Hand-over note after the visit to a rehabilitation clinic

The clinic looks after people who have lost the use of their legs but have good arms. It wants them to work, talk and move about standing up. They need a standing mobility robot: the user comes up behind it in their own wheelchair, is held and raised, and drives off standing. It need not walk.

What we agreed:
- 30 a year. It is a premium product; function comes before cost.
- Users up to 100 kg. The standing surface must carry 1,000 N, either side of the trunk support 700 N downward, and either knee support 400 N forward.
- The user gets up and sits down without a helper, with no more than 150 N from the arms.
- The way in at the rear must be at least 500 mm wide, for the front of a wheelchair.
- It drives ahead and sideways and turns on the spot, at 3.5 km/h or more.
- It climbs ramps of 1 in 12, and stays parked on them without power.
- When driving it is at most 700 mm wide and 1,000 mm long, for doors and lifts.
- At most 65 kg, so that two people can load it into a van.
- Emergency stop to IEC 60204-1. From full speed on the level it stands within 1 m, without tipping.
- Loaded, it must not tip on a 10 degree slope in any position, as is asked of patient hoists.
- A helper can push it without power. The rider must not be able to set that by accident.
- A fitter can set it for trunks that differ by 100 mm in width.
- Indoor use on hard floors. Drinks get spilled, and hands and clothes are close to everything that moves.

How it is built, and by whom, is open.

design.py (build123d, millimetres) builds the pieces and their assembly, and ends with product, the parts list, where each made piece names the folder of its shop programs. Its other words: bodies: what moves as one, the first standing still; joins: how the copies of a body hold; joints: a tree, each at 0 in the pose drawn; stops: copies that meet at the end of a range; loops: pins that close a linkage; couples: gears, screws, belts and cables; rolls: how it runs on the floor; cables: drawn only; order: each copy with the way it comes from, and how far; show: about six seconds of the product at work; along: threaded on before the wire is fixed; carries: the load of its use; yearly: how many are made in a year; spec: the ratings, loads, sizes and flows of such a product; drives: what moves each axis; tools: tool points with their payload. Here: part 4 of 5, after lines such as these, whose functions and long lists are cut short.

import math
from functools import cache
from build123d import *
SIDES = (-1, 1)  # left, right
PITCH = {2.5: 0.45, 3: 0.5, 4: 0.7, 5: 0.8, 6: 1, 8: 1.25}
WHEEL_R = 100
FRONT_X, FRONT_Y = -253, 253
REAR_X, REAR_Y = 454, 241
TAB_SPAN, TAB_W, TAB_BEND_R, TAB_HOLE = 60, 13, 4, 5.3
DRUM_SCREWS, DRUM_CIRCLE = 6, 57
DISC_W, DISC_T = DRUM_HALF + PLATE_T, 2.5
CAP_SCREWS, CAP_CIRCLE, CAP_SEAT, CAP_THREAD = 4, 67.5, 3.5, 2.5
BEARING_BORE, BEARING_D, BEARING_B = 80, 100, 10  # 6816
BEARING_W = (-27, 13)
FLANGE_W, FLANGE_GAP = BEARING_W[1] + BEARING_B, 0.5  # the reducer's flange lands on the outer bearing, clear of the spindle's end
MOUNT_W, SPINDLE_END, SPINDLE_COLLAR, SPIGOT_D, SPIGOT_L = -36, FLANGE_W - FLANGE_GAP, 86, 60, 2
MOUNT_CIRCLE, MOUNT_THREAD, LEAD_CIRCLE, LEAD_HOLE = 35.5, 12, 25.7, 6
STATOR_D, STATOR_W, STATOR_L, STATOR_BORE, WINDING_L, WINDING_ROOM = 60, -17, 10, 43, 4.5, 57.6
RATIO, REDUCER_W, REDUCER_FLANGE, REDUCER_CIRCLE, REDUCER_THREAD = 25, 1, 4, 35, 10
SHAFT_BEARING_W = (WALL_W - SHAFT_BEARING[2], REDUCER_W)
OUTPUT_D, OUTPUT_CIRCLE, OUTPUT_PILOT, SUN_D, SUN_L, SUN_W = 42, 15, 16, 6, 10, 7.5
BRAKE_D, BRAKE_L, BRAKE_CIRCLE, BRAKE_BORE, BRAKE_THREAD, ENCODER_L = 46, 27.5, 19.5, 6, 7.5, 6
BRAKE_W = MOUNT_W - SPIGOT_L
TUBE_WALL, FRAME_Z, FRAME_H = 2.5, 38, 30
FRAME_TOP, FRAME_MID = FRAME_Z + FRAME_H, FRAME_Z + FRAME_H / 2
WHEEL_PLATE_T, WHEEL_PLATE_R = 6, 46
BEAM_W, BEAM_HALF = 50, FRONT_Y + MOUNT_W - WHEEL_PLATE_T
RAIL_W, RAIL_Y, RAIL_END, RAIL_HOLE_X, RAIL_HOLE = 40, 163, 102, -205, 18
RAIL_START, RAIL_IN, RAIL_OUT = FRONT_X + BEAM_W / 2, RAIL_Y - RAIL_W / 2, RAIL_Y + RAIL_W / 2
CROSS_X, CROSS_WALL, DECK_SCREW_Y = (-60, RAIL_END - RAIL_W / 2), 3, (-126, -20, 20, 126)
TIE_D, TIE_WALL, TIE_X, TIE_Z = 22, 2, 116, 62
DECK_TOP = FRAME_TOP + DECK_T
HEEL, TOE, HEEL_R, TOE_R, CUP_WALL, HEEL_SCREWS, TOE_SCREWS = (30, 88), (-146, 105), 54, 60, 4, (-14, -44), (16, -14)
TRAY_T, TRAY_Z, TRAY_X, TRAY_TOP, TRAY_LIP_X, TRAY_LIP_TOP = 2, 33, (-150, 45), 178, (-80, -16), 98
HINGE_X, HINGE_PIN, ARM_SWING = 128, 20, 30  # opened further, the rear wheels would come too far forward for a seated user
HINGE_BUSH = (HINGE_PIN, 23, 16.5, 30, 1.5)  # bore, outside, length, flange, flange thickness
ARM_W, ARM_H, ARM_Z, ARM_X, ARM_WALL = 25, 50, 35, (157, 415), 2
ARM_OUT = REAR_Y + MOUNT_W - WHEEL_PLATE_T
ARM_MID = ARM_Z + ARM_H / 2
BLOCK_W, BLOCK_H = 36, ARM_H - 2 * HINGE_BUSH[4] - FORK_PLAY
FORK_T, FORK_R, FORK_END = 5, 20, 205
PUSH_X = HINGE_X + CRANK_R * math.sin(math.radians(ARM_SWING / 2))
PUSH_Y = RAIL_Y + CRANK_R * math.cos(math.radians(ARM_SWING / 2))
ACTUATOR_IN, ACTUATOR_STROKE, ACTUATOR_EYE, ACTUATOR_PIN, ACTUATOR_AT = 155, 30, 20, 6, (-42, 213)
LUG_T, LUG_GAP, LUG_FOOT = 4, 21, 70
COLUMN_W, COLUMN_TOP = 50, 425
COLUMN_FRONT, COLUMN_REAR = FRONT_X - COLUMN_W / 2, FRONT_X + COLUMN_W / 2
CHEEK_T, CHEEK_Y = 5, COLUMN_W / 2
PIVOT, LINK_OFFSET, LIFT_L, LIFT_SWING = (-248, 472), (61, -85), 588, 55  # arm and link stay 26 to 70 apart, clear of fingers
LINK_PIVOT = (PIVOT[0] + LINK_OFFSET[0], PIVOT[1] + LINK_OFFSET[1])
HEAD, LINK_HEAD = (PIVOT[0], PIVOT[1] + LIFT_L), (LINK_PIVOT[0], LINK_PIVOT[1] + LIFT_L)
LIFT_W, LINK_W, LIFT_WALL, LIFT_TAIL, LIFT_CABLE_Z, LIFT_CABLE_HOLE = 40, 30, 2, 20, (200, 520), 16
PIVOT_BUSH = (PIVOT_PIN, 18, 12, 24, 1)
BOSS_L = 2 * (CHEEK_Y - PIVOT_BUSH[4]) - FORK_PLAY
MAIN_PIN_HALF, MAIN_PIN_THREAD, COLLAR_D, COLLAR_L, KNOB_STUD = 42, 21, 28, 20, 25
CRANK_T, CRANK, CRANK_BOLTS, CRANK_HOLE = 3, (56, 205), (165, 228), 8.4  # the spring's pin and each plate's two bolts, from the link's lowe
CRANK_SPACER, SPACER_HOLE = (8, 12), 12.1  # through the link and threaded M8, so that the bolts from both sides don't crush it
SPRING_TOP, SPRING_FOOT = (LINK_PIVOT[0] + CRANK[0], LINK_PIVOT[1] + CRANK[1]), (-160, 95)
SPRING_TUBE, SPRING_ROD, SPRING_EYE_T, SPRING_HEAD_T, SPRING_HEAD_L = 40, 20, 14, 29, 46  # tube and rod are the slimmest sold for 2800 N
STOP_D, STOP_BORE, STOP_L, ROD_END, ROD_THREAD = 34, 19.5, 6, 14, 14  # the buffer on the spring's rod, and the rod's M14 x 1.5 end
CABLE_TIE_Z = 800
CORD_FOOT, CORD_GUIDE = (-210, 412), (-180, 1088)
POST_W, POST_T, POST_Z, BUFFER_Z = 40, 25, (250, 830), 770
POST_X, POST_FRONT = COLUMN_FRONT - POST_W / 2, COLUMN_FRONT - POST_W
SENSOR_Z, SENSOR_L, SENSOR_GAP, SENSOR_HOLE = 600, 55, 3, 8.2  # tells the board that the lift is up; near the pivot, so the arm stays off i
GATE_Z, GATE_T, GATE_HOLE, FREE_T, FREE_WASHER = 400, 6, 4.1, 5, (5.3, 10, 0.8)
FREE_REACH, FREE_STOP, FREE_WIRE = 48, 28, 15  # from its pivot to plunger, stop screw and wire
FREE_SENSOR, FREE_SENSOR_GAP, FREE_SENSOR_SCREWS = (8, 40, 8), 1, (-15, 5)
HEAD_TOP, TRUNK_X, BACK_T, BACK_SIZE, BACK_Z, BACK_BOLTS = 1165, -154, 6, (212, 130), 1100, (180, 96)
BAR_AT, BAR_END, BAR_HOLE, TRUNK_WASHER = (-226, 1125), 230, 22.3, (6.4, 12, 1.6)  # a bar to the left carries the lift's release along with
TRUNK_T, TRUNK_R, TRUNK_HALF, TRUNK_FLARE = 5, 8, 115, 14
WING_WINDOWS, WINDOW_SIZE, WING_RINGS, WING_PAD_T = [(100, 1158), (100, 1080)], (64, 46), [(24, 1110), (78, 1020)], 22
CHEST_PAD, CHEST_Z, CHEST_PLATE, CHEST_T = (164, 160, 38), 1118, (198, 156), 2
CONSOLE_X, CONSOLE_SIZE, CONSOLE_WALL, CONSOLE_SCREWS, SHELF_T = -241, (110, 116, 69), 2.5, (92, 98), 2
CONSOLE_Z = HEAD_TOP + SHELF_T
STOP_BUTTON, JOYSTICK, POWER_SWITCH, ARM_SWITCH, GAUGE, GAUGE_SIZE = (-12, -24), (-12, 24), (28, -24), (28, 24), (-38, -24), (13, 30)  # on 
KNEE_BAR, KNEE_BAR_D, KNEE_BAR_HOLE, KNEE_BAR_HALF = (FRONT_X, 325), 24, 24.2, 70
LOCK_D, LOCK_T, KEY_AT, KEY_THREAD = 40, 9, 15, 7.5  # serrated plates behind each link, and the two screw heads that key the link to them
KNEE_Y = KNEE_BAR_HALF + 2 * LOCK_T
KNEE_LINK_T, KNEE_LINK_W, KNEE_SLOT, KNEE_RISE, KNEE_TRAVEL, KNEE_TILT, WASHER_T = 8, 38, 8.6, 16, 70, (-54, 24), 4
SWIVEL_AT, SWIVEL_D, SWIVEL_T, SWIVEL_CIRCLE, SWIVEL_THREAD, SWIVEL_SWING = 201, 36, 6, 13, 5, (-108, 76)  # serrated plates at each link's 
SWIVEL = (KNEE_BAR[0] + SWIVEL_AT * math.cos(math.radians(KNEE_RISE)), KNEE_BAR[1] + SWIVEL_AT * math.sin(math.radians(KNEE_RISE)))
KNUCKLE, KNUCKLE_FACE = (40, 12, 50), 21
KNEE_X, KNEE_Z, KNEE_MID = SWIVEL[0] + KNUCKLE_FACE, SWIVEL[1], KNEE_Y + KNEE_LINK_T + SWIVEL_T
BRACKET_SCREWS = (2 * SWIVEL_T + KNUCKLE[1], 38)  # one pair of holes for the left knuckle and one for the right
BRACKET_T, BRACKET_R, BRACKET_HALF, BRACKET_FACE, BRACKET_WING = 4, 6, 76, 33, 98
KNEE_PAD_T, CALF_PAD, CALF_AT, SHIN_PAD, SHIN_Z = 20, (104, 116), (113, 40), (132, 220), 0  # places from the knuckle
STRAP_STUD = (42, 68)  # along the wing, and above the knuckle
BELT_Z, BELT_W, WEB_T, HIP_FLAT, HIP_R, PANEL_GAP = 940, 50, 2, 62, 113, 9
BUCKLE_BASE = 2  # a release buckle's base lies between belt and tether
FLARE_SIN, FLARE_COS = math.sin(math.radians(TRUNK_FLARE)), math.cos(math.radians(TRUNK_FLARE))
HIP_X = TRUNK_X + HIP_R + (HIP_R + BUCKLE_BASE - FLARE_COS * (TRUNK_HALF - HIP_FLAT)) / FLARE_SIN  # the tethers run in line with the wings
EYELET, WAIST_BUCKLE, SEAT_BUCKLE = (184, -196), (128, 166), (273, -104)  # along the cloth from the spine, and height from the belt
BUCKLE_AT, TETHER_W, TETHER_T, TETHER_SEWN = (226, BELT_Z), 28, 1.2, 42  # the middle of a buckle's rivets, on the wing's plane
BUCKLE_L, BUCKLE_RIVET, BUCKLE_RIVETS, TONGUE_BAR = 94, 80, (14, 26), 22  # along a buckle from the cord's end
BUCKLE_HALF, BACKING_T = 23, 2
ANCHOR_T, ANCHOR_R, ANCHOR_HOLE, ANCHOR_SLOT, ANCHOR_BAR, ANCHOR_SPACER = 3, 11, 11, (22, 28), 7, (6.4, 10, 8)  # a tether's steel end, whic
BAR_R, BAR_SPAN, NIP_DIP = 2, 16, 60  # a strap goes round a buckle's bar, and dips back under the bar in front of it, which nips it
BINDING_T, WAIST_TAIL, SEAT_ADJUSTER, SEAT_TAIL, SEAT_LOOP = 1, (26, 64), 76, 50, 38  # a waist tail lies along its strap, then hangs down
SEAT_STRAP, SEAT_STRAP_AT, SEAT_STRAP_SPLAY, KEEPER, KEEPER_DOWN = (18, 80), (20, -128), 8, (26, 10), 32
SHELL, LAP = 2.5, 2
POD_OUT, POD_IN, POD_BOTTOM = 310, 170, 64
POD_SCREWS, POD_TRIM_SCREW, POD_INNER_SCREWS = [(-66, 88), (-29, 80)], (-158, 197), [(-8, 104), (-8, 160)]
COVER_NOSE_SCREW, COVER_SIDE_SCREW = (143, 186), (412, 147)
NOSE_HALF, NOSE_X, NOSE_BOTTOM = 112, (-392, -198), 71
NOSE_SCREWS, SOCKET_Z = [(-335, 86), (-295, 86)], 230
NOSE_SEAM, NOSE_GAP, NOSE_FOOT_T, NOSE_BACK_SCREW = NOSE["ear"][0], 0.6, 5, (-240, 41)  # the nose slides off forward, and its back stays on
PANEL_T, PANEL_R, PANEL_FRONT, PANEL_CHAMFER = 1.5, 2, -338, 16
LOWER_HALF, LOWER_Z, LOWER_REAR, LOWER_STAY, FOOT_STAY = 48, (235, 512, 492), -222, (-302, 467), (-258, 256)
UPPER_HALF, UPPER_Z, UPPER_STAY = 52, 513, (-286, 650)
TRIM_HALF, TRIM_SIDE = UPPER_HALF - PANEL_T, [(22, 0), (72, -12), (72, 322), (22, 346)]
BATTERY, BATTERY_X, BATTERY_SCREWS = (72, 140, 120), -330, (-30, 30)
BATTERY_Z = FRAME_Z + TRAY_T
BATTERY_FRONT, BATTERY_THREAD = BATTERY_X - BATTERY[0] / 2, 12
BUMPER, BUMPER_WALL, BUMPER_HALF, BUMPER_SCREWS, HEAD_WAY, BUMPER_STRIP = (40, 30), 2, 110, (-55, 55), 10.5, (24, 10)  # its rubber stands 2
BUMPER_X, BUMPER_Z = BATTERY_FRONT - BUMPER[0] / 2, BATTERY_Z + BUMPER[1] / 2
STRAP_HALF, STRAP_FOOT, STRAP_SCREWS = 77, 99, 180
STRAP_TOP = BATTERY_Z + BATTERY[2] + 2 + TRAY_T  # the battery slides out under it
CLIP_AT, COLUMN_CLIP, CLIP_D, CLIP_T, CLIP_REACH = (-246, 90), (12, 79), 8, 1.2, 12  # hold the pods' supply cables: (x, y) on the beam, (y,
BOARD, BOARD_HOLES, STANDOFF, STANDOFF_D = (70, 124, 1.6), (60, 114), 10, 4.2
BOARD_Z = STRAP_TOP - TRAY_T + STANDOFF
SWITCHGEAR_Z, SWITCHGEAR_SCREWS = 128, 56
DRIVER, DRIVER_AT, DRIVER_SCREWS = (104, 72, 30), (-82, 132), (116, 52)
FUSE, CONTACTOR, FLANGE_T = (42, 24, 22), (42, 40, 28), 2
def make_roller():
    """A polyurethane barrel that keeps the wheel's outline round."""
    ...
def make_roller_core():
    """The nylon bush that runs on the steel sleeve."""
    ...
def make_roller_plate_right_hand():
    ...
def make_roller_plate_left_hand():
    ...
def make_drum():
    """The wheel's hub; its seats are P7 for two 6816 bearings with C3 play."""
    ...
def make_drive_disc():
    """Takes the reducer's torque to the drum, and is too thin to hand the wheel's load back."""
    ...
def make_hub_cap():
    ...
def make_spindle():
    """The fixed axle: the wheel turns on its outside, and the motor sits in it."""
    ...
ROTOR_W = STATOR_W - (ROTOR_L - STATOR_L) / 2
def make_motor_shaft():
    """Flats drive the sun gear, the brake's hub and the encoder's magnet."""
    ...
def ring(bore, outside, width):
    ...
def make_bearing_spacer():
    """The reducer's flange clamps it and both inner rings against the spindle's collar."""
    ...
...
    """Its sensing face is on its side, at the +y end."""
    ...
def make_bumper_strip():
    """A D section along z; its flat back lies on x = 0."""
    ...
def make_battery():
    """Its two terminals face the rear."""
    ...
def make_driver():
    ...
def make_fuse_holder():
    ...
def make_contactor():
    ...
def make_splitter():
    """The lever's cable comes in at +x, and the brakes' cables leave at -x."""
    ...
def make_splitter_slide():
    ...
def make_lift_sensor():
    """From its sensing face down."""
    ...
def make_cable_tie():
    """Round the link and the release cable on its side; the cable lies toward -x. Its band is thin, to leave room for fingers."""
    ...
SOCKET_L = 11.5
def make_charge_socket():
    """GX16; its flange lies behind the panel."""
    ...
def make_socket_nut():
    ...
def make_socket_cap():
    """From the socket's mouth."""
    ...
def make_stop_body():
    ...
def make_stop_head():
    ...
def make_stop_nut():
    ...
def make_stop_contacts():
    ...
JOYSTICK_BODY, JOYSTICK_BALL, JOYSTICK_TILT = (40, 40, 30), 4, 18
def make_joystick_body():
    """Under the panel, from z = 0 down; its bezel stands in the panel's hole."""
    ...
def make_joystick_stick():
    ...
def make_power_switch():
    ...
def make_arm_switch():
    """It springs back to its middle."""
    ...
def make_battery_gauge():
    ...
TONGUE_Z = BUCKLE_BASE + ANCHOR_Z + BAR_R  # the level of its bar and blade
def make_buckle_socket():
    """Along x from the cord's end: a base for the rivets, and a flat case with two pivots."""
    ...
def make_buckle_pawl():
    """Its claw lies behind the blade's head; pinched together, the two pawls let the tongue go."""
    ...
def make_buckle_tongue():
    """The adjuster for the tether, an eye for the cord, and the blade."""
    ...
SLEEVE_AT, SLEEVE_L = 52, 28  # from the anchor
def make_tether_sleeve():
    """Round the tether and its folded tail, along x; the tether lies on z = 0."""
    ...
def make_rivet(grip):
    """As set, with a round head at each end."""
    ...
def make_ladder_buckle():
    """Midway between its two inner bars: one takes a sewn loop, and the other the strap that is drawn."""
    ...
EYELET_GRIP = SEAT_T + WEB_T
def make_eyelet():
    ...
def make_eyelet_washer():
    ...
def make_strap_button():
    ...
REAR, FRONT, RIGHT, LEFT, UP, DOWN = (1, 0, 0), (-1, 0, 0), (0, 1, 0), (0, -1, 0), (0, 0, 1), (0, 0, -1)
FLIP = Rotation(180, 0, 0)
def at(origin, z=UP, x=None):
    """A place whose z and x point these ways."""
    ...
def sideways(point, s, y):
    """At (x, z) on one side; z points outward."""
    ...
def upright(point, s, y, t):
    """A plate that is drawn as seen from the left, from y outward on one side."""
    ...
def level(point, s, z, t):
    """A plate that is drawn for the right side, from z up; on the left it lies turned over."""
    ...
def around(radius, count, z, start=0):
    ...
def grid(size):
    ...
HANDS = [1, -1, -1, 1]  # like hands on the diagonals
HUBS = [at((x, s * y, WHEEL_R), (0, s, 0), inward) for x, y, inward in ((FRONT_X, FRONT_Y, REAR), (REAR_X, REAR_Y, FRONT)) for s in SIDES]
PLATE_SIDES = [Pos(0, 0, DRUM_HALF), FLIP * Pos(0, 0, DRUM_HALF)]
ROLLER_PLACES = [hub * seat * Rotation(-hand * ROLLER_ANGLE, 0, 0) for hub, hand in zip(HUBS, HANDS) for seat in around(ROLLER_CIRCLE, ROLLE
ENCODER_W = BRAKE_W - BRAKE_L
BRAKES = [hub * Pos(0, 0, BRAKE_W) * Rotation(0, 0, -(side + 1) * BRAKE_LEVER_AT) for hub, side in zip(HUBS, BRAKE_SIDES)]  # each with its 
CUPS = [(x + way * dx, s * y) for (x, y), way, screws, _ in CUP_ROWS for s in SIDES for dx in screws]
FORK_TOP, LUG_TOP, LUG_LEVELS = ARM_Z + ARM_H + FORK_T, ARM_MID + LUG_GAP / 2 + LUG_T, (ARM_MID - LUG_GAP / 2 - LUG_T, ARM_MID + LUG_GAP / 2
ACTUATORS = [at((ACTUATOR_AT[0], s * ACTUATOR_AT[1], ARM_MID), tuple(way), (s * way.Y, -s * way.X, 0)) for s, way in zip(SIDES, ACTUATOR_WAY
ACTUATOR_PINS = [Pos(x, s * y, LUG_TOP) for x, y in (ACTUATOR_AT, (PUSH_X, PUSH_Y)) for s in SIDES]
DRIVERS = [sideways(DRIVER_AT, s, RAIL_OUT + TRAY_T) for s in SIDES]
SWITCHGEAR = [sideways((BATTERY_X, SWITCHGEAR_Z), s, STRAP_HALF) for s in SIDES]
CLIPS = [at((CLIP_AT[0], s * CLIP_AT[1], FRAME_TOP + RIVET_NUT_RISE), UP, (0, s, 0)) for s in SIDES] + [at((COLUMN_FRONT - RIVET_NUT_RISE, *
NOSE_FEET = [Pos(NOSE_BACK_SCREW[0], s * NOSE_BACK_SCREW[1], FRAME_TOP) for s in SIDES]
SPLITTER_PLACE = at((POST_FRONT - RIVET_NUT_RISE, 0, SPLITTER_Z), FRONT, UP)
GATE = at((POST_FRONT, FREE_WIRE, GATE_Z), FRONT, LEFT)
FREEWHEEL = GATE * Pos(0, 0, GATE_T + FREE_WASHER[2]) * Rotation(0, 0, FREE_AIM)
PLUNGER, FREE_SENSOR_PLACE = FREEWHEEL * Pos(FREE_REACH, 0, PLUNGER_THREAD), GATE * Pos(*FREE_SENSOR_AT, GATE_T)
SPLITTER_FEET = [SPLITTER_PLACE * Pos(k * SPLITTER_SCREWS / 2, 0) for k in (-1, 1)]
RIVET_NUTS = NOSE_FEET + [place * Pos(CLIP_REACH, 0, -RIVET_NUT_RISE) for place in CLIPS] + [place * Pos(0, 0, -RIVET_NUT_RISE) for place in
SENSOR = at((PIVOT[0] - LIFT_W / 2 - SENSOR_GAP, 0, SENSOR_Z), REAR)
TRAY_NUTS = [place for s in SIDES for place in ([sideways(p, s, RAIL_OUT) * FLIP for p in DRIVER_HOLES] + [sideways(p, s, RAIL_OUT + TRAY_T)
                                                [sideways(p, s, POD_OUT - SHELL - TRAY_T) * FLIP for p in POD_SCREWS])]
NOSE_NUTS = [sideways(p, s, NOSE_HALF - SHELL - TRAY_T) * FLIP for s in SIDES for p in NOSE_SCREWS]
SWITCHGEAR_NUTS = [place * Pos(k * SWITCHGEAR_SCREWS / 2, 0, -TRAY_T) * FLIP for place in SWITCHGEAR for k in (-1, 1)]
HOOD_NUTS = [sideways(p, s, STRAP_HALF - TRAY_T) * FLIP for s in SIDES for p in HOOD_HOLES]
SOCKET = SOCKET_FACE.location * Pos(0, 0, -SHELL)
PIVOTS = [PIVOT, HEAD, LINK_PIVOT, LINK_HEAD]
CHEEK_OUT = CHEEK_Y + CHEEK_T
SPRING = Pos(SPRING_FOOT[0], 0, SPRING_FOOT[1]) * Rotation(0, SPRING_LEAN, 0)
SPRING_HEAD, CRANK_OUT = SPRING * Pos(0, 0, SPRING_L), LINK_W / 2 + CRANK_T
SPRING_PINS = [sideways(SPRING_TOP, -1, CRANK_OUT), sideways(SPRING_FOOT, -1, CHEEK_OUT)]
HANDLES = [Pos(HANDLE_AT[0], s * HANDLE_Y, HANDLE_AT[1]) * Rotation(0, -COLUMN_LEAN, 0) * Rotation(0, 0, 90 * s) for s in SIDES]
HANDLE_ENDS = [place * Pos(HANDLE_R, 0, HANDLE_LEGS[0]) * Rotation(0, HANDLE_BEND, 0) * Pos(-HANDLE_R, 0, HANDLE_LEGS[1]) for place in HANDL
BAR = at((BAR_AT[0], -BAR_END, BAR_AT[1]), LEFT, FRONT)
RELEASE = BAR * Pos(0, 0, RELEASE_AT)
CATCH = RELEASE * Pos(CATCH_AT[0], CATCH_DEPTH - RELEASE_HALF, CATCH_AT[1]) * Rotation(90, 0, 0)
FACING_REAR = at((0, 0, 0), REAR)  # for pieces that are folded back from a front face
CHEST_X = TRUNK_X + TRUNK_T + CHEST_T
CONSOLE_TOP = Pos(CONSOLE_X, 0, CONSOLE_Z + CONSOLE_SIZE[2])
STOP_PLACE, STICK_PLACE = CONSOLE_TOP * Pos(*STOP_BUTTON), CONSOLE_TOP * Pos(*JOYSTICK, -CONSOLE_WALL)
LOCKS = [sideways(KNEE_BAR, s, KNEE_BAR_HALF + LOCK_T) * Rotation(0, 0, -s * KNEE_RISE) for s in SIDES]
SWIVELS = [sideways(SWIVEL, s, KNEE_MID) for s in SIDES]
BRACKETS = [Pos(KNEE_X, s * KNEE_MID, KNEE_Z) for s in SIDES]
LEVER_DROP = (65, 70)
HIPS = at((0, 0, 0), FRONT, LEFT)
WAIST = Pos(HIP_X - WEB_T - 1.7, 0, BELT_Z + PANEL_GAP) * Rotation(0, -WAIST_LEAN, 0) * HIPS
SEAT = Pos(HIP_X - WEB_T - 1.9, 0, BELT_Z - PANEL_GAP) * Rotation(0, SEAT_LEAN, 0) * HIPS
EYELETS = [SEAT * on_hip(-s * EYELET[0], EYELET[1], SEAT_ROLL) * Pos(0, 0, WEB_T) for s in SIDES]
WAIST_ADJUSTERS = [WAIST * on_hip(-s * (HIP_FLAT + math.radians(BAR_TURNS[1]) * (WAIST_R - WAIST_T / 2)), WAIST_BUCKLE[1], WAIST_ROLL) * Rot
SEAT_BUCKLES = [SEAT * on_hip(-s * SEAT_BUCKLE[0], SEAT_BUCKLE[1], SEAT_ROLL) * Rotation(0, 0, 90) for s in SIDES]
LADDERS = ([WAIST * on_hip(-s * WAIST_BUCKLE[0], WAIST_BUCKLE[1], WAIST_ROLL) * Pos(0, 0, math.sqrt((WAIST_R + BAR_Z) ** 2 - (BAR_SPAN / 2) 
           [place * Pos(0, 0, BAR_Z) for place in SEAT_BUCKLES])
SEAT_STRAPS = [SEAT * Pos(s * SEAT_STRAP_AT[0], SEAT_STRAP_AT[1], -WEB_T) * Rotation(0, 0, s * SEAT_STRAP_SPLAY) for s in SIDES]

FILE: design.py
STUDS = [sideways((KNEE_X + BRACKET_SLOPE + STRAP_STUD[0], KNEE_Z + STRAP_STUD[1]), s, KNEE_MID + BRACKET_HALF) for s in SIDES]


def on_wing(point, s, out=0, drop=0):
    """At (along, height) on a wing's outer face; z points outward, and x along the wing and down by drop."""
    along, normal = Vector(FLARE_COS, s * FLARE_SIN, 0), Vector(-FLARE_SIN, s * FLARE_COS, 0)
    origin = Vector(TRUNK_X, s * TRUNK_HALF, point[1]) + along * point[0] + normal * out
    return at(origin, tuple(normal), tuple(along)) * Rotation(0, 0, s * drop)


TETHERS = [on_wing(WING_RINGS[1], s, drop=TETHER_DROP) for s in SIDES]
BUCKLES = [place * Pos(TETHER_L - BUCKLE_RIVET, 0, -BUCKLE_BASE) for place in TETHERS]
WING_EYES = [on_wing(WING_RINGS[0], s, drop=120) for s in SIDES]
ANCHOR_EYES = [on_wing(WING_RINGS[1], s, ANCHOR_SPACER[2], 135) for s in SIDES]
CORD_EYES = [sideways(point, s, CHEEK_OUT) * Rotation(0, 0, turn) for point, turn in ((CORD_GUIDE, 0), (CORD_FOOT, 90)) for s in SIDES]

if __name__ == "__main__":
    roller, core, sleeve, nut_m5 = make_roller(), make_roller_core(), make_roller_sleeve(), make_lock_nut(5)
    plates = {1: make_roller_plate_right_hand(), -1: make_roller_plate_left_hand()}
    button = cache(make_button_screw)
    cap_screw, sunk_screw, tapping_screw = cache(make_cap_screw), cache(make_countersunk_screw), make_tapping_screw()
    clinch_nut = cache(make_clinch_nut)
    assembly = Compound(children=[
        *[sideways((FRONT_X, FRAME_MID), s, COLUMN_W / 2) * make_beam() for s in SIDES],  # Beam
        *[at((RAIL_START, s * RAIL_Y, FRAME_MID), REAR) * make_rail() for s in SIDES],  # Rail
        *[at((x, -RAIL_IN, FRAME_TOP), RIGHT) * make_cross_member() for x in CROSS_X],  # Cross member
        *[at((x, y, FRAME_TOP - CROSS_WALL), DOWN) * clinch_nut(5) for x in CROSS_X for y in DECK_SCREW_Y],  # Deck nut
        at((TIE_X, BLOCK_W / 2 - RAIL_Y, TIE_Z), RIGHT) * make_tie_tube(),  # Tie tube-1
        *[Pos(HINGE_X, s * RAIL_Y, ARM_MID - BLOCK_H / 2) * make_hinge_block() for s in SIDES],  # Hinge block
        *[upright((FRONT_X, WHEEL_R), s, BEAM_HALF, WHEEL_PLATE_T) * make_front_wheel_plate() for s in SIDES],  # Front wheel plate
        at((0, -RAIL_OUT - TRAY_HALF, TRAY_Z), UP, RIGHT) * make_left_pod_tray(),  # Left pod tray-1
        at((0, RAIL_OUT + TRAY_HALF, TRAY_Z), UP, RIGHT) * make_right_pod_tray(),  # Right pod tray-1
        *[level(ACTUATOR_AT, s, z, LUG_T) * make_tray_lug() for s in SIDES for z in LUG_LEVELS],  # Tray lug
        at((0, 0, FRAME_Z), UP, RIGHT) * make_battery_tray(),  # Battery tray-1
        Pos(FRONT_X, 0, FRAME_Z) * make_column(),  # Column-1
        *[upright(PIVOT, s, CHEEK_Y, CHEEK_T) * make_cheek() for s in SIDES],  # Cheek
        *[upright(SPRING_FOOT, s, CHEEK_Y, CHEEK_T) * make_spring_lug() for s in SIDES],  # Spring lug
        *[sideways(SPRING_FOOT, s, CHEEK_OUT - FOOT_SLEEVE_L / 2) * make_foot_sleeve() for s in SIDES],  # Foot sleeve
        Pos(POST_X, 0, POST_Z[0]) * make_handle_post(),  # Handle post-1
        sideways(LOWER_STAY, 1, 0) * make_lower_stay(),  # Lower stay-1
        sideways(UPPER_STAY, 1, 0) * make_upper_stay(),  # Upper stay-1
        *[sideways(TOP_STAY, s, TRIM_HALF - PANEL_T - TOP_STAY_L / 2) * make_top_stay() for s in SIDES],  # Top stay
        *[sideways(FOOT_STAY, s, LOWER_HALF - PANEL_T - FOOT_STAY_L / 2) * make_foot_stay() for s in SIDES],  # Foot stay
        Pos(POST_X, 0, POST_Z[1]) * make_post_plug(),  # Post plug-1
        *[place * make_handle() for place in HANDLES],  # Handle
        *[place * make_grip() for place in HANDLE_ENDS + [BAR]],  # Grip
        RELEASE * make_release_clamp(),  # Release clamp-1
        RELEASE * make_release_lever(),  # Release lever-1
        CATCH * make_release_catch(),  # Release catch-1
        GATE * make_freewheel_gate(),  # Freewheel gate-1
        GATE * Pos(0, 0, GATE_T) * ring(*FREE_WASHER),  # Freewheel washer-1
        FREEWHEEL * make_freewheel_lever(),  # Freewheel lever-1
        GATE * Pos(0, 0, GATE_T) * make_shoulder_screw(),  # Shoulder screw-1
        GATE * Pos(*GATE_STOP, GATE_T) * cap_screw(3, 5),  # Gate screw-1
        PLUNGER * make_plunger_body(),  # Plunger body-1
        PLUNGER * make_plunger_pin(),  # Plunger pin-1
        FREEWHEEL * Pos(FREE_REACH, 0, FREE_T) * make_thin_nut(),  # Plunger nut-1
        FREE_SENSOR_PLACE * make_freewheel_sensor(),  # Freewheel sensor-1
        *[FREE_SENSOR_PLACE * Pos(0, y, FREE_SENSOR[2]) * button(3, 12) for y in FREE_SENSOR_SCREWS],  # Sensor screw
        SPLITTER_PLACE * make_splitter(),  # Splitter-1
        SPLITTER_PLACE * make_splitter_slide(),  # Splitter slide-1
        *[place * Pos(0, 0, FLANGE_T) * button(4, 16) for place in SPLITTER_FEET],  # Splitter screw
        SENSOR * make_lift_sensor(),  # Lift sensor-1
        *[at((POST_X + k * POST_W / 2, 0, SENSOR_Z), (k, 0, 0)) * make_thin_nut() for k in (-1, 1)],  # Sensor nut
        at((COLUMN_FRONT, 0, BUFFER_Z), FRONT) * make_buffer(),  # Buffer-1
        Pos(0, 0, FRAME_TOP) * make_foot_plate(),  # Foot plate-1
        *[Pos(x, y, DECK_TOP) * sunk_screw(12) for x in CROSS_X for y in DECK_SCREW_Y],  # Deck screw
        *[Pos(HEEL[0], s * HEEL[1], DECK_TOP) * make_heel_cup() for s in SIDES],  # Heel cup
        *[at((TOE[0], s * TOE[1], DECK_TOP), UP, FRONT) * make_toe_guard() for s in SIDES],  # Toe guard
        *[Pos(x, y, DECK_TOP + CUP_WALL) * sunk_screw(10) for x, y in CUPS],  # Cup screw

        *[hub * make_spindle() for hub in HUBS],  # Spindle
        *[hub * seat * FLIP * cap_screw(5, 16) for hub in HUBS for seat in around(MOUNT_CIRCLE, 4, MOUNT_W - WHEEL_PLATE_T, 45)],  # Spindle screw
        *[hub * Pos(0, 0, w) * make_wheel_bearing_inner() for hub in HUBS for w in BEARING_W],  # Wheel bearing inner
        *[hub * Pos(0, 0, w) * make_wheel_bearing_outer() for hub in HUBS for w in BEARING_W],  # Wheel bearing outer
        *[hub * Pos(0, 0, BEARING_W[0] + BEARING_B) * make_bearing_spacer() for hub in HUBS],  # Bearing spacer
        *[hub * Pos(0, 0, w) * make_shaft_bearing_inner() for hub in HUBS for w in SHAFT_BEARING_W],  # Shaft bearing inner
        *[hub * Pos(0, 0, w) * make_shaft_bearing_outer() for hub in HUBS for w in SHAFT_BEARING_W],  # Shaft bearing outer
        *[hub * Pos(0, 0, STATOR_W) * make_stator() for hub in HUBS],  # Stator
        *[hub * Pos(0, 0, STATOR_W) * make_windings() for hub in HUBS],  # Windings
        *[hub * Pos(0, 0, ROTOR_W) * make_rotor() for hub in HUBS],  # Rotor
        *[hub * make_motor_shaft() for hub in HUBS],  # Motor shaft
        *[hub * make_reducer_case() for hub in HUBS],  # Reducer case
        *[hub * make_reducer_sun() for hub in HUBS],  # Reducer sun
        *[hub * make_reducer_output() for hub in HUBS],  # Reducer output
        *[hub * seat * button(4, 12) for hub in HUBS for seat in around(REDUCER_CIRCLE, 4, FLANGE_W + REDUCER_FLANGE)],  # Reducer screw
        *[place * make_brake() for place in BRAKES],  # Brake
        *[place * make_brake_lever() for place in BRAKES],  # Brake lever
        *[hub * Pos(0, 0, BRAKE_W) * make_brake_disc() for hub in HUBS],  # Brake disc
        *[hub * Pos(0, 0, ENCODER_W) * make_encoder() for hub in HUBS],  # Encoder
        *[hub * Pos(0, 0, ENCODER_W) * make_encoder_magnet() for hub in HUBS],  # Encoder magnet
        *[hub * seat * FLIP * cap_screw(3, 40) for hub in HUBS for seat in around(BRAKE_CIRCLE, 3, ENCODER_W - ENCODER_L, 60)],  # Brake screw
        *[hub * make_drum() for hub in HUBS],  # Drum
        *[hub * side * plates[1] for hub, hand in zip(HUBS, HANDS) if hand > 0 for side in PLATE_SIDES],  # Roller plate right hand
        *[hub * side * plates[-1] for hub, hand in zip(HUBS, HANDS) if hand < 0 for side in PLATE_SIDES],  # Roller plate left hand
        *[hub * FLIP * seat * button(4, 12) for hub in HUBS for seat in around(DRUM_CIRCLE, DRUM_SCREWS, DISC_W)],  # Inner drum screw
        *[hub * Pos(0, 0, DISC_W) * make_drive_disc() for hub in HUBS],  # Drive disc
        *[hub * seat * button(4, 12) for hub in HUBS for seat in around(DRUM_CIRCLE, DRUM_SCREWS, DISC_W + DISC_T)],  # Outer drum screw
        *[hub * seat * button(5, 10) for hub in HUBS for seat in around(OUTPUT_CIRCLE, 4, DISC_W + DISC_T)],  # Output screw
        *[hub * Pos(0, 0, DISC_W) * make_hub_cap() for hub in HUBS],  # Hub cap
        *[hub * seat * button(CAP_THREAD, 6) for hub in HUBS for seat in around(CAP_CIRCLE, CAP_SCREWS, DISC_W + CAP_SEAT, 45)],  # Cap screw
        *[place * roller for place in ROLLER_PLACES],  # Roller
        *[place * core for place in ROLLER_PLACES],  # Roller core
        *[place * Pos(0, 0, -TAB_SPAN / 2) * sleeve for place in ROLLER_PLACES],  # Roller sleeve
        *[place * Pos(0, 0, AXLE_GRIP / 2) * cap_screw(5, 75) for place in ROLLER_PLACES],  # Roller axle
        *[place * FLIP * Pos(0, 0, AXLE_GRIP / 2) * nut_m5 for place in ROLLER_PLACES],  # Roller nut

        *[at((ARM_X[0], s * (ARM_OUT - ARM_W / 2), ARM_MID), REAR) * make_arm_tube() for s in SIDES],  # Arm tube
        *[level((HINGE_X, RAIL_Y), s, z, FORK_T) * make_fork_plate() for s in SIDES for z in (ARM_Z - FORK_T, ARM_Z + ARM_H)],  # Fork plate
        *[upright((REAR_X, WHEEL_R), s, ARM_OUT, WHEEL_PLATE_T) * make_rear_wheel_plate() for s in SIDES],  # Rear wheel plate
        *[level((PUSH_X, PUSH_Y), s, z, LUG_T) * make_arm_lug() for s in SIDES for z in LUG_LEVELS],  # Arm lug
        *[at((HINGE_X, s * RAIL_Y, ARM_MID + k * BLOCK_H / 2), (0, 0, k)) * make_flanged_bush(*HINGE_BUSH) for s in SIDES for k in (-1, 1)],  # Hinge bush
        *[Pos(HINGE_X, s * RAIL_Y, FORK_TOP) * make_hinge_pin() for s in SIDES],  # Hinge pin
        *[Pos(HINGE_X, s * RAIL_Y, FORK_TOP - HINGE_PIN_SIZES[1]) * FLIP * make_circlip(19, 1.2, 2.6) for s in SIDES],  # Hinge circlip
        *[place * make_actuator_case() for place in ACTUATORS],  # Actuator case
        *[place * Pos(0, 0, ACTUATOR_L) * make_actuator_rod() for place in ACTUATORS],  # Actuator rod
        *[place * make_actuator_pin() for place in ACTUATOR_PINS],  # Actuator pin
        *[place * FLIP * Pos(0, 0, ACTUATOR_PIN_SIZES[1]) * Rotation(0, 0, 90 * s) * make_e_clip(5, 11, 0.7) for place, s in zip(ACTUATOR_PINS, 2 * SIDES)],  # Actuator clip

        Pos(PIVOT[0], 0, PIVOT[1]) * make_lift_arm(),  # Lift arm-1
        Pos(LINK_PIVOT[0], 0, LINK_PIVOT[1]) * make_lift_link(),  # Lift link-1
        *[sideways(point, 1, 0) * make_pivot_boss() for point in PIVOTS],  # Pivot boss
        *[sideways(point, s, BOSS_L / 2) * make_flanged_bush(*PIVOT_BUSH) for point in PIVOTS for s in SIDES],  # Pivot bush
        *[sideways((LINK_PIVOT[0], LINK_PIVOT[1] + z), 1, -LINK_W / 2) * ring(*CRANK_SPACER, LINK_W) for z in CRANK_BOLTS],  # Crank spacer
        *[upright(LINK_PIVOT, s, LINK_W / 2, CRANK_T) * make_crank_plate() for s in SIDES],  # Crank plate
        *[sideways((LINK_PIVOT[0], LINK_PIVOT[1] + z), s, CRANK_OUT) * button(8, 16) for s in SIDES for z in CRANK_BOLTS],  # Crank bolt
        Pos(LINK_PIVOT[0], 0, CABLE_TIE_Z) * Rotation(0, 0, 90) * make_cable_tie(),  # Cable tie-1
        sideways(PIVOT, 1, 0) * make_main_pin(),  # Main pin-1
        *[sideways(PIVOT, s, CHEEK_OUT) * make_pin_collar() for s in SIDES],  # Pin collar
        *[sideways(PIVOT, s, CHEEK_OUT + COLLAR_L) * make_star_knob() for s in SIDES],  # Star knob
        *[sideways(PIVOT, s, CHEEK_OUT + COLLAR_L) * make_knob_cap() for s in SIDES],  # Knob cap
        *[sideways(point, -1, CHEEK_OUT) * make_pivot_pin() for point in PIVOTS[1:]],  # Pivot pin
        *[sideways(point, 1, PIVOT_PIN_SIZES[1] - CHEEK_OUT) * make_circlip(15.2, 1, 2.2) for point in PIVOTS[1:]],  # Pivot circlip
        SPRING * make_spring_tube(),  # Spring tube-1
        SPRING_HEAD * make_spring_rod(),  # Spring rod-1
        SPRING_HEAD * make_spring_head(),  # Spring head-1
        SPRING_HEAD * make_spring_lever(),  # Spring lever-1
        SPRING_HEAD * Pos(0, 0, -SPRING_HEAD_L - STOP_L) * make_seat_stop(),  # Seat stop-1
        SPRING_PINS[0] * make_upper_spring_pin(),  # Upper spring pin-1
        SPRING_PINS[1] * make_lower_spring_pin(),  # Lower spring pin-1
        *[place * Pos(0, 0, -sizes[1]) * Rotation(0, 180, 0) * make_e_clip(9, 18.5, 1.1) for place, sizes in zip(SPRING_PINS, (UPPER_PIN_SIZES, LOWER_PIN_SIZES))],  # Spring clip

        *[upright(HEAD, s, CHEEK_Y, CHEEK_T) * make_head_plate() for s in SIDES],  # Head plate
        Pos(TRUNK_X - BACK_T, 0, BACK_Z) * FACING_REAR * make_head_back(),  # Head back-1
        BAR * FLIP * make_head_bar(),  # Head bar-1
        sideways(BAR_AT, 1, CHEEK_OUT) * make_bar_plug(),  # Bar plug-1
        Pos(CONSOLE_X, 0, HEAD_TOP) * make_console_shelf(),  # Console shelf-1
        Pos(CONSOLE_X, 0, CONSOLE_Z) * make_console(),  # Console-1
        *[at((CONSOLE_X + x, y, HEAD_TOP), DOWN) * tapping_screw for x, y in grid(CONSOLE_SCREWS)],  # Console screw
        STOP_PLACE * make_stop_body(),  # Stop body-1
        STOP_PLACE * make_stop_head(),  # Stop head-1
        STOP_PLACE * Pos(0, 0, -CONSOLE_WALL) * FLIP * make_stop_nut(),  # Stop nut-1
        STOP_PLACE * make_stop_contacts(),  # Stop contacts-1
        STICK_PLACE * make_joystick_body(),  # Joystick body-1

        STICK_PLACE * Pos(0, 0, JOYSTICK_BALL) * make_joystick_stick(),  # Joystick stick-1
        *[STICK_PLACE * Pos(x, y, CONSOLE_WALL) * button(3, 8) for x, y in grid((JOYSTICK_SCREWS, JOYSTICK_SCREWS))],  # Joystick screw
        CONSOLE_TOP * Pos(*POWER_SWITCH) * make_power_switch(),  # Power switch-1
        CONSOLE_TOP * Pos(*ARM_SWITCH) * make_arm_switch(),  # Arm switch-1
        CONSOLE_TOP * Pos(*GAUGE) * make_battery_gauge(),  # Battery gauge-1
        Pos(TRUNK_X, -BACK_BOLTS[0] / 2, BACK_Z) * FACING_REAR * make_left_trunk_frame(),  # Left trunk frame-1
        Pos(TRUNK_X, BACK_BOLTS[0] / 2, BACK_Z) * FACING_REAR * make_right_trunk_frame(),  # Right trunk frame-1
        Pos(TRUNK_X + TRUNK_T, 0, BACK_Z) * FACING_REAR * make_chest_plate(),  # Chest plate-1
        *[at((CHEST_X, y, BACK_Z + z), REAR) * ring(*TRUNK_WASHER) for y, z in grid(BACK_BOLTS)],  # Trunk washer
        *[at((CHEST_X + TRUNK_WASHER[2], y, BACK_Z + z), REAR) * button(6, 16) for y, z in grid(BACK_BOLTS)],  # Trunk screw
        Pos(CHEST_X, 0, CHEST_Z) * FACING_REAR * make_chest_pad(),  # Chest pad-1
        on_wing((0, BACK_Z), -1, -TRUNK_T - WING_PAD_T) * make_wing_pad(),  # Wing pad-1
        on_wing((0, BACK_Z), 1, -TRUNK_T) * FLIP * make_wing_pad(),  # Wing pad-2
        *[place * make_eye_bolt(EYE_THREAD) for place in WING_EYES + CORD_EYES],  # Eye bolt
        *[place * make_eye_bolt(ANCHOR_THREAD) for place in ANCHOR_EYES],  # Anchor eye bolt
        *[place * ring(*ANCHOR_SPACER) for place in TETHERS],  # Anchor spacer
        *[on_wing(point, s, -TRUNK_T) * FLIP * make_lock_nut(6) for s in SIDES for point in WING_RINGS],  # Eye nut
        *[place * FLIP * Pos(0, 0, CHEEK_T) * make_lock_nut(6) for place in CORD_EYES],  # Cord eye nut

        *[place * Pos(0, 0, ANCHOR_Z) * make_tether_anchor() for place in TETHERS],  # Tether anchor
        *[place * Pos(TETHER_MIDDLE, 0, ANCHOR_Z - TETHER_T) * make_tether() for place in TETHERS],  # Tether
        *[place * Pos(SLEEVE_AT, 0, ANCHOR_Z - TETHER_T) * make_tether_sleeve() for place in TETHERS],  # Tether sleeve
        *[place * Pos(BUCKLE_RIVET, 0, -WEB_T - BACKING_T) * make_backing_plate() for place in BUCKLES],  # Backing plate
        *[place * make_buckle_socket() for place in BUCKLES],  # Buckle socket
        *[place * Pos(0, 0, TONGUE_Z) * turn * make_buckle_pawl() for place in BUCKLES for turn in (Location(), FLIP)],  # Buckle pawl
        *[place * make_buckle_tongue() for place in BUCKLES],  # Buckle tongue
        Pos(HIP_X, 0, BELT_Z) * HIPS * make_belt(),  # Belt-1
        WAIST * make_waist_panel(),  # Waist panel-1
        WAIST * Pos(0, WAIST_BUCKLE[1], -TETHER_T) * make_waist_strap(),  # Waist strap-1
        WAIST_ADJUSTERS[0] * make_left_waist_adjuster(),  # Left waist adjuster-1
        WAIST_ADJUSTERS[1] * make_right_waist_adjuster(),  # Right waist adjuster-1
        WAIST * Pos(0, 0, -LUMBAR_OUT) * make_lumbar_pad(),  # Lumbar pad-1
        SEAT * make_seat_panel(),  # Seat panel-1
        SEAT * Pos(0, 0, -WEB_T) * make_seat_brace(),  # Seat brace-1
        WAIST * Pos(0, 0, -BINDING_T) * make_waist_binding(),  # Waist binding-1
        SEAT * Pos(0, 0, -BINDING_T) * make_seat_binding(),  # Seat binding-1
        *[place * Pos(-BAR_SPAN / 2 - BAR_LEAD, 0) * make_seat_adjuster() for place in SEAT_BUCKLES],  # Seat adjuster
        *[place * Rotation(0, 0, 180) * Pos(-BAR_SPAN / 2 - BAR_LEAD, 0) * make_buckle_loop() for place in SEAT_BUCKLES],  # Buckle loop
        *[place * make_seat_strap() for place in SEAT_STRAPS],  # Seat strap
        *[place * Pos(0, -KEEPER_DOWN, -WEB_T) * make_strap_keeper() for place in SEAT_STRAPS],  # Strap keeper
        *[place * make_ladder_buckle() for place in LADDERS],  # Ladder buckle
        *[place * Pos(BUCKLE_RIVET + x, y, BUCKLE_BASE) * make_rivet(6) for place in BUCKLES for x, y in grid(BUCKLE_RIVETS)],  # Belt rivet
        *[place * make_eyelet() for place in EYELETS],  # Eyelet
        *[place * FLIP * Pos(0, 0, EYELET_GRIP) * make_eyelet_washer() for place in EYELETS],  # Eyelet washer

        sideways(KNEE_BAR, 1, 0) * make_knee_bar(),  # Knee bar-1
        *[place * FLIP * make_lock_plate(False) for place in LOCKS],  # Fixed lock plate
        *[place * make_lock_plate(True) for place in LOCKS],  # Turning lock plate
        *[place * Pos(k * KEY_AT, 0, LOCK_T) * cap_screw(5, 6) for place in LOCKS for k in (-1, 1)],  # Key screw
        *[upright(KNEE_BAR, s, KNEE_Y, KNEE_LINK_T) * make_knee_link() for s in SIDES],  # Knee link
        *[sideways(KNEE_BAR, s, KNEE_Y + KNEE_LINK_T) * make_washer() for s in SIDES],  # Lever washer
        *[sideways(KNEE_BAR, s, KNEE_Y + KNEE_LINK_T + WASHER_T) * Rotation(0, 0, s * LEVER_DROP[s > 0]) * make_clamping_lever() for s in SIDES],  # Clamping lever
        *[place * FLIP * make_swivel_plate(False) for place in SWIVELS],  # Fixed swivel plate
        *[place * make_swivel_plate(True) for place in SWIVELS],  # Turning swivel plate
        *[Pos(SWIVEL[0], s * (KNEE_MID + BRACKET_SCREWS[0] / 2), SWIVEL[1]) * make_knuckle() for s in SIDES],  # Knuckle
        *[place * Pos(x, y, SWIVEL_T + KNUCKLE[1]) * cap_screw(4, 16) for place in SWIVELS for x, y, _ in KNUCKLE_HOLES[1:]],  # Knuckle screw
        *[place * Pos(0, 0, SWIVEL_T + KNUCKLE[1]) * cap_screw(8, 35) for place in SWIVELS],  # Swivel screw
        *[place * FACING_REAR * make_knee_bracket() for place in BRACKETS],  # Knee bracket
        *[place * FACING_REAR * Pos(s * BRACKET_SCREWS[0] / 2, k * BRACKET_SCREWS[1] / 2, BRACKET_T) * button(5, 12) for s, place in zip(SIDES, BRACKETS) for k in (-1, 1)],  # Bracket screw
        *[place * FACING_REAR * Pos(0, SHIN_Z) * make_shin_pad() for place in BRACKETS],  # Shin pad
        *[place * upright(CALF_AT, k, BRACKET_HALF - BRACKET_T - KNEE_PAD_T, KNEE_PAD_T) * make_calf_pad() for place in BRACKETS for k in SIDES],  # Calf pad
        *[place * make_strap_button() for place in STUDS],  # Strap button

        Pos(BATTERY_X, 0, BATTERY_Z) * make_battery(),  # Battery-1
        at((BUMPER_X, -BUMPER_HALF, BUMPER_Z), RIGHT) * make_bumper(),  # Bumper-1
        at((BUMPER_X - BUMPER[0] / 2, -BUMPER_HALF, BUMPER_Z), RIGHT) * make_bumper_strip(),  # Bumper strip-1
        *[at((BATTERY_FRONT - BUMPER_WALL, y, BUMPER_Z), FRONT) * button(5, 12) for y in BATTERY_SCREWS],  # Battery screw
        *[Pos(BUMPER_X, y, BATTERY_Z + BUMPER_WALL) * button(5, 8) for y in BUMPER_SCREWS],  # Bumper screw
        at((BATTERY_X, 0, STRAP_TOP), DOWN, RIGHT) * make_battery_strap(),  # Battery strap-1
        *[Pos(BATTERY_X, s * STRAP_SCREWS / 2, BATTERY_Z + TRAY_T) * button(5, 8) for s in SIDES],  # Strap screw
        *[Pos(BATTERY_X + x, y, BOARD_Z - STANDOFF) * make_standoff() for x, y in grid(BOARD_HOLES)],  # Standoff
        Pos(BATTERY_X, 0, BOARD_Z) * make_control_board(),  # Control board-1
        *[Pos(BATTERY_X + x, y, BOARD_Z + BOARD[2]) * button(3, 6) for x, y in grid(BOARD_HOLES)],  # Board screw
        Location() * make_board_hood(),  # Board hood-1
        *[sideways(point, s, HOOD_HALF) * button(4, 6) for s in SIDES for point in HOOD_HOLES],  # Hood screw
        *[place * clinch_nut(4) for place in HOOD_NUTS],  # Hood nut
        SWITCHGEAR[0] * make_fuse_holder(),  # Fuse holder-1
        SWITCHGEAR[1] * make_contactor(),  # Contactor-1
        *[place * Pos(k * SWITCHGEAR_SCREWS / 2, 0, FLANGE_T) * button(4, 6) for place in SWITCHGEAR for k in (-1, 1)],  # Switchgear screw
        *[place * make_driver() for place in DRIVERS],  # Driver
        *[place * Pos(x, y, FLANGE_T) * button(4, 8) for place in DRIVERS for x, y in grid(DRIVER_SCREWS)],  # Driver screw
        *[at((x, y, FRAME_Z), DOWN) * clinch_nut(5) for x, y in FLOOR_NUTS],  # Strap nut
        *[place * clinch_nut(4) for place in TRAY_NUTS],  # Tray nut
        *[place * clinch_nut(4) for place in NOSE_NUTS],  # Nose nut
        *[place * clinch_nut(4) for place in SWITCHGEAR_NUTS],  # Switchgear nut
        *[place * make_rivet_nut() for place in RIVET_NUTS],  # Rivet nut
        *[place * make_cable_clip() for place in CLIPS],  # Cable clip
        *[place * Pos(CLIP_REACH, 0, 2 * CLIP_T) * button(4, 16) for place in CLIPS],  # Clip screw
        *[at((RAIL_HOLE_X, s * RAIL_Y + k * RAIL_W / 2, FRAME_MID), (0, k, 0)) * make_grommet(RAIL_HOLE, TUBE_WALL) for s in SIDES for k in SIDES],  # Rail grommet
        *[sideways((PIVOT[0], PIVOT[1] + z), 1, LIFT_W / 2) * make_grommet(LIFT_CABLE_HOLE, LIFT_WALL) for z in LIFT_CABLE_Z],  # Arm grommet
        Pos(CONSOLE_X, SHELF_HOLE[1], CONSOLE_Z) * make_grommet(LIFT_CABLE_HOLE, SHELF_T),  # Shelf grommet-1
        SOCKET * make_charge_socket(),  # Charge socket-1
        SOCKET * Pos(0, 0, SHELL) * make_socket_nut(),  # Socket nut-1
        SOCKET * Pos(0, 0, SOCKET_L) * make_socket_cap(),  # Socket cap-1

        Location() * make_left_pod(),  # Left pod-1
        Location() * make_right_pod(),  # Right pod-1
        Location() * make_left_pod_trim(),  # Left pod trim-1
        Location() * make_right_pod_trim(),  # Right pod trim-1
        *[sideways(point, s, POD_OUT) * button(4, 8) for s in SIDES for point in POD_SCREWS],  # Pod screw
        *[sideways(point, s, POD_IN) * FLIP * button(4, 20) for s in SIDES for point in POD_INNER_SCREWS],  # Inner pod screw
        *[sideways(POD_TRIM_SCREW, s, POD_OUT) * tapping_screw for s in SIDES],  # Trim screw
        Location() * make_left_arm_cover(),  # Left arm cover-1
        Location() * make_right_arm_cover(),  # Right arm cover-1
        Location() * make_left_arm_trim(),  # Left arm trim-1
        Location() * make_right_arm_trim(),  # Right arm trim-1
        *[Pos(COVER_NOSE_SCREW[0], s * COVER_NOSE_SCREW[1], COVER_NOSE_SEAT) * button(4, 16) for s in SIDES],  # Cover top screw
        *[sideways(COVER_SIDE_SCREW, s, COVER_SIDE_SEAT) * FLIP * button(4, 20) for s in SIDES],  # Cover side screw
        Location() * make_nose(),  # Nose-1
        Location() * make_nose_back(),  # Nose back-1
        *[place * Pos(0, 0, NOSE_FOOT_T) * button(4, 16) for place in NOSE_FEET],  # Nose back screw
        *[sideways(point, s, NOSE_HALF) * button(4, 8) for s in SIDES for point in NOSE_SCREWS],  # Nose screw
        Pos(PANEL_FRONT, 0, LOWER_Z[0]) * FACING_REAR * make_lower_cover(),  # Lower cover-1
        UPPER_PLACE * FACING_REAR * make_column_trim(),  # Column trim-1
        *[UPPER_PLACE * upright((0, 0), s, TRIM_HALF, PANEL_T) * make_upper_panel() for s in SIDES],  # Upper panel
        *[sideways(point, s, half) * button(4, 8) for s in SIDES for half, point in ((LOWER_HALF, FOOT_STAY), (LOWER_HALF, LOWER_STAY), (UPPER_HALF, UPPER_STAY), (UPPER_HALF, TOP_STAY))],  # Panel screw
    ])


# ---------------------------------------------------------------- the product

STEEL, STRONG, BRIGHT, ALLOY, SHEET_ALLOY = "mild steel S235", "structural steel S355", "alloy steel 42CrMo4", "aluminium 6061-T6", "aluminium 5052-H32"
BLACK, WHITE, ORANGE = "#17181a paint", "#f2f2f0 paint", "#f07818 paint"


def made(material, finish, *names):
    return {name: {"folder": name.lower().replace(" ", "_"), "material": material, "finish": finish} for name in names}


def standard(code, *names, finish="blackened steel"):
    return {name: {"bought": code, "finish": finish} for name in names}


def unit(bought, *parts):
    """The parts of one bought unit, each as name, material, finish, grams and its threads."""
    return {name: {"bought": bought, "material": material, "finish": finish, "grams": grams, **({"threads": threads} if threads else {})} for name, material, finish, grams, *threads in parts}


def springy(pieces):
    return {name: {**piece, "flexible": True} for name, piece in pieces.items()}


def thread(d, start, end, place=(0, 0), male=True, pitch=None):
    return {"male": male, "d": d, "pitch": pitch or PITCH[d], "from": [*place, start], "to": [*place, end]}


def one(name, *numbers):
    return [f"{name}-{n}" for n in numbers or (1,)]


def share(name, k, count=1):
    """The copies that belong to the wheel or side with index k."""
    return one(name, *range(k * count + 1, (k + 1) * count + 1))


def every(name, count):
    return share(name, 0, count)


def point(place, *local):
    return [round(v, 3) for v in (place * Pos(*local or (0, 0, 0))).position]


def way(place, *local):
    return [round(v, 5) for v in (place * Pos(*local or UP)).position - place.position]


PIECES = {
    **made(STEEL, BLACK, "Beam", "Rail", "Cross member", "Tie tube", "Hinge block", "Front wheel plate", "Left pod tray", "Right pod tray", "Tray lug", "Battery tray", "Column", "Cheek",
           "Spring lug", "Foot sleeve", "Lower stay", "Upper stay", "Top stay", "Foot stay", "Freewheel gate", "Arm tube", "Fork plate", "Rear wheel plate", "Arm lug", "Lift arm",
           "Pivot boss", "Head plate", "Console shelf", "Knee bar", "Bumper"),
    **made(STRONG, BLACK, "Handle post", "Handle", "Knee link", "Lift link", "Crank plate", "Head back", "Head bar"),
    **made("stainless steel 304", "stainless steel", "Tether anchor", "Backing plate", "Freewheel lever"),
    **made(BRIGHT, "blackened steel", "Hinge pin", "Pivot pin", "Main pin", "Upper spring pin", "Lower spring pin", "Actuator pin", "Motor shaft"),
    **made(ALLOY, "black anodised", "Drum", "Spindle", "Bearing spacer", "Pin collar", "Foot plate", "Knuckle"),
    **made(SHEET_ALLOY, "black anodised", "Drive disc", "Battery strap", "Chest plate"),
    **made(STRONG, "blackened steel", "Roller plate right hand", "Roller plate left hand"),
    **made(SHEET_ALLOY, BLACK, "Left trunk frame", "Right trunk frame", "Knee bracket"),
    **made(SHEET_ALLOY, WHITE, "Lower cover", "Upper panel"),
    **made(SHEET_ALLOY, ORANGE, "Column trim"),
    **made("PA12", WHITE, "Left pod", "Right pod", "Left arm cover", "Right arm cover", "Nose", "Nose back"),
    **made("PA12", ORANGE, "Left pod trim", "Right pod trim", "Left arm trim", "Right arm trim", "Heel cup", "Toe guard"),
    **made("PA12", "#33363b paint", "Hub cap", "Console", "Board hood"),
    **made("TPU", "#2f7a58 plastic", "Roller"),
    **made("PA6", "black plastic", "Roller core"),
    **made("foam", "#f07818 foam", "Wing pad", "Shin pad", "Calf pad"),
    **made("foam", "#17181a foam", "Chest pad"),
    **made("fabric", "#17181a fabric", "Belt", "Tether", "Seat brace", "Waist strap", "Left waist adjuster", "Right waist adjuster", "Seat adjuster", "Buckle loop", "Seat strap"),
    **made("fabric", "#565a66 fabric", "Waist panel", "Waist binding", "Seat binding", "Strap keeper"),
    **made("fabric", "#3f4247 fabric", "Seat panel"),
    **made("fabric", "#d2772a fabric", "Lumbar pad"),
    **made("FR4", "green", "Control board"),
    **standard("ISO10642 M5x12", "Deck screw"),
    **standard("ISO10642 M5x10", "Cup screw"),
    **standard("ISO4762 M5x16", "Spindle screw"),
    **standard("ISO4762 M4x16", "Knuckle screw", finish="zinc steel"),
    **standard("ISO4762 M8x35", "Swivel screw", finish="zinc steel"),
    **standard("ISO4762 M3x5", "Gate screw"),
    **standard("ISO4762 M3x40", "Brake screw"),
    **standard("ISO4762 M5x6", "Key screw"),
    **standard("ISO4762 M5x75", "Roller axle", finish="zinc steel"),
    **standard("ISO7380 M2.5x6", "Cap screw"),
    **standard("ISO7380 M3x6", "Board screw"),
    **standard("ISO7380 M3x8", "Joystick screw"),
    **standard("ISO7380 M3x12", "Sensor screw"),
    **standard("ISO7380 M4x6", "Switchgear screw", "Hood screw"),
    **standard("ISO7380 M4x8", "Pod screw", "Nose screw", "Panel screw", "Driver screw", finish="zinc steel"),
    **standard("ISO7380 M4x12", "Reducer screw", "Inner drum screw", "Outer drum screw"),
    **standard("ISO7380 M4x16", "Cover top screw", "Clip screw", "Nose back screw", "Splitter screw", finish="zinc steel"),
    **standard("ISO7380 M4x20", "Inner pod screw", "Cover side screw", finish="zinc steel"),
    **standard("ISO7380 M5x8", "Strap screw", "Bumper screw"),
    **standard("ISO7380 M5x10", "Output screw"),
    **standard("ISO7380 M5x12", "Bracket screw", "Battery screw"),
    **standard("ISO7380 M6x16", "Trunk screw"),
    **standard("ISO7380 M8x16", "Crank bolt", finish="zinc steel"),
    **standard("ISO7089 M6", "Trunk washer"),
    **standard("ISO4035 M8x1", "Sensor nut", "Plunger nut", finish="zinc steel"),
    **standard("TAPPING 3.5x9.5", "Console screw", "Trim screw", finish="zinc steel"),
    **standard("ISO7040 M5", "Roller nut", finish="zinc steel"),
    **standard("ISO7040 M6", "Eye nut", "Cord eye nut", finish="zinc steel"),
    **standard("RIVET 4x6", "Belt rivet", finish="stainless steel"),
    **standard("FOOT 20x10", "Buffer", finish="black rubber"),
    **standard("DIN6799 5", "Actuator clip"),
    **standard("DIN6799 9", "Spring clip"),
    **standard("STANDOFF M3x10", "Standoff", finish="zinc steel"),
    **standard("CLINCH M4", "Tray nut", "Nose nut", "Switchgear nut", "Hood nut", finish="zinc steel"),
    **standard("CLINCH M5", "Strap nut", "Deck nut", finish="zinc steel"),
    **springy(unit("nylon P-clip 8 mm, 10 wide, M4, black", ("Cable clip", "pa6", "black plastic", 0.8))),
    **springy(unit("cable tie 2.5 x 200, nylon, 80 N", ("Cable tie", "pa6", "black plastic", 0.5))),
    **springy(unit("rubber grommet for an 18 mm hole, 18 x 14, 2.5 mm panel", ("Rail grommet", "rubber", "black rubber", 1.8))),
    **springy({name: unit("rubber grommet for a 16 mm hole, 16 x 12, 2 mm panel", (name, "rubber", "black rubber", 1.4))[name] for name in ("Arm grommet", "Shelf grommet")}),
    **standard("BEARING 698", "Shaft bearing inner", "Shaft bearing outer", finish="steel"),
    **standard("SWITCH rocker", "Power switch", finish="black plastic"),
    **unit("snap-in rocker switch 21 x 15, (on)-off-(on), 6 A", ("Arm switch", "PA6", "black plastic", 4)),
    **unit("snap-in battery gauge 30 x 13 for 7 lithium cells, 25.2 V, 10 mA, blue display", ("Battery gauge", "ABS case with board", "#4a64b8 plastic", 8)),
    **unit("inductive proximity switch M8x1 x 55, 4 mm, 10-30 V, NPN, normally open", ("Lift sensor", "brass case, potted", "nickel", 16, thread(8, 0, -SENSOR_L, pitch=1))),
    **unit("inductive proximity switch 8 x 8 x 40, side face, 2 mm, 10-30 V, NPN, normally open", ("Freewheel sensor", "brass case, potted", "nickel", 10)),
    **unit("index plunger M8x1, pin 4, travel 4, spring return, no rest position", ("Plunger body", "stainless steel", "stainless steel", 6, thread(8, -1, -PLUNGER_THREAD, pitch=1)),
           ("Plunger pin", "hardened pin with a PA6 knob", "red plastic", 6)),
    **unit("shoulder screw 5 x 6, M4, 12.9", ("Shoulder screw", "alloy steel", "blackened steel", 3.4, thread(4, -2, -8))),
    **unit("nylon washer 5.3 x 10 x 0.8", ("Freewheel washer", "PA6", "white plastic", 0.05)),
    **unit("ribbed plug for 40 x 25 x 2 tube", ("Post plug", "HDPE", "black plastic", 7)),
    **unit("self-adhesive EPDM fender, D section 24 x 10, 220 long", ("Bumper strip", "rubber", "black rubber", 55)),
    **unit("push-on rubber dust cap for a GX16 socket", ("Socket cap", "rubber", "black rubber", 1.2)),
    **unit("steel spacer tube 8 x 5.3 x 60", ("Roller sleeve", STEEL, "zinc steel", 13)),
    **unit("round steel spacer 12 x 30, threaded M8 through", ("Crank spacer", STEEL, "zinc steel", 16, thread(8, 0, LINK_W, male=False))),
    **unit("ribbed plug for 22 x 2 tube", ("Bar plug", "HDPE", "black plastic", 2)),
    **unit("stainless spacer 10 x 6.4 x 8", ("Anchor spacer", "stainless steel", "stainless steel", 2.9)),
    **unit("deep groove ball bearing 6816-2RS C3, 80 x 100 x 10", ("Wheel bearing inner", "bearing steel", "steel", 62), ("Wheel bearing outer", "bearing steel", "steel", 90)),
    **unit("frameless torque motor 60 x 10, bore 33, 24 V, 0.5 N m", ("Stator", "laminated silicon steel", "steel", 68), ("Windings", "copper, potted", "copper", 72),
           ("Rotor", "steel ring with neodymium magnets", "nickel", 54)),
    **unit("planetary reducer 60, 25:1, 30 N m peak, bore 6", ("Reducer case", "steel ring gear and planets", "steel", 300), ("Reducer sun", "hardened steel", "steel", 11),
           ("Reducer output", "steel", "steel", 130, *[thread(5, DISC_W, DISC_W - 10, point(seat)[:2], False) for seat in around(OUTPUT_CIRCLE, 4, 0)])),
    **unit("spring-applied brake 0.2 N m, 24 V, bore 6, with flange and hand release for a cable", ("Brake", STEEL, "zinc steel", 220), ("Brake disc", "steel hub, aluminium disc with linings", "black linings", 13),
           ("Brake lever", STEEL, "zinc steel", 13)),
    **unit("magnetic kit encoder 46, 1024 lines and UVW commutation, 5 V, bore 6", ("Encoder", "plastic case with board", "black plastic", 14), ("Encoder magnet", "ferrite on a brass hub", "brass", 2)),
    **unit("flanged composite bush 20 x 23 x 16.5, flange 30", ("Hinge bush", "steel strip with bronze and PTFE lining", "tin-plated steel", 16)),
    **unit("flanged composite bush 16 x 18 x 12, flange 24", ("Pivot bush", "steel strip with bronze and PTFE lining", "tin-plated steel", 6)),
    **springy(unit("shaft circlip DIN 471 20 x 1.2, groove 19 x 1.3", ("Hinge circlip", "spring steel", "blackened steel", 1.3))),
    **springy(unit("shaft circlip DIN 471 16 x 1, groove 15.2 x 1.1", ("Pivot circlip", "spring steel", "blackened steel", 0.7))),
    **unit(f"electric linear actuator 24 V, 1500 N, 6 mm/s, stroke {ACTUATOR_STROKE}, with position sensor", ("Actuator case", "aluminium and zinc", "black paint", 680), ("Actuator rod", "stainless steel", "chrome", 210)),
    **unit("lockable gas spring 20/40, stroke 100, 2800 N extended and 3250 N compressed, rigid locking, damped, valve travel 2.5", ("Spring tube", "steel, painted", "black paint", 850),
           ("Spring rod", "steel", "blackened steel", 460, thread(ROD_END, ROD_THREAD - SPRING_HEAD_L, -SPRING_HEAD_L, pitch=1.5))),
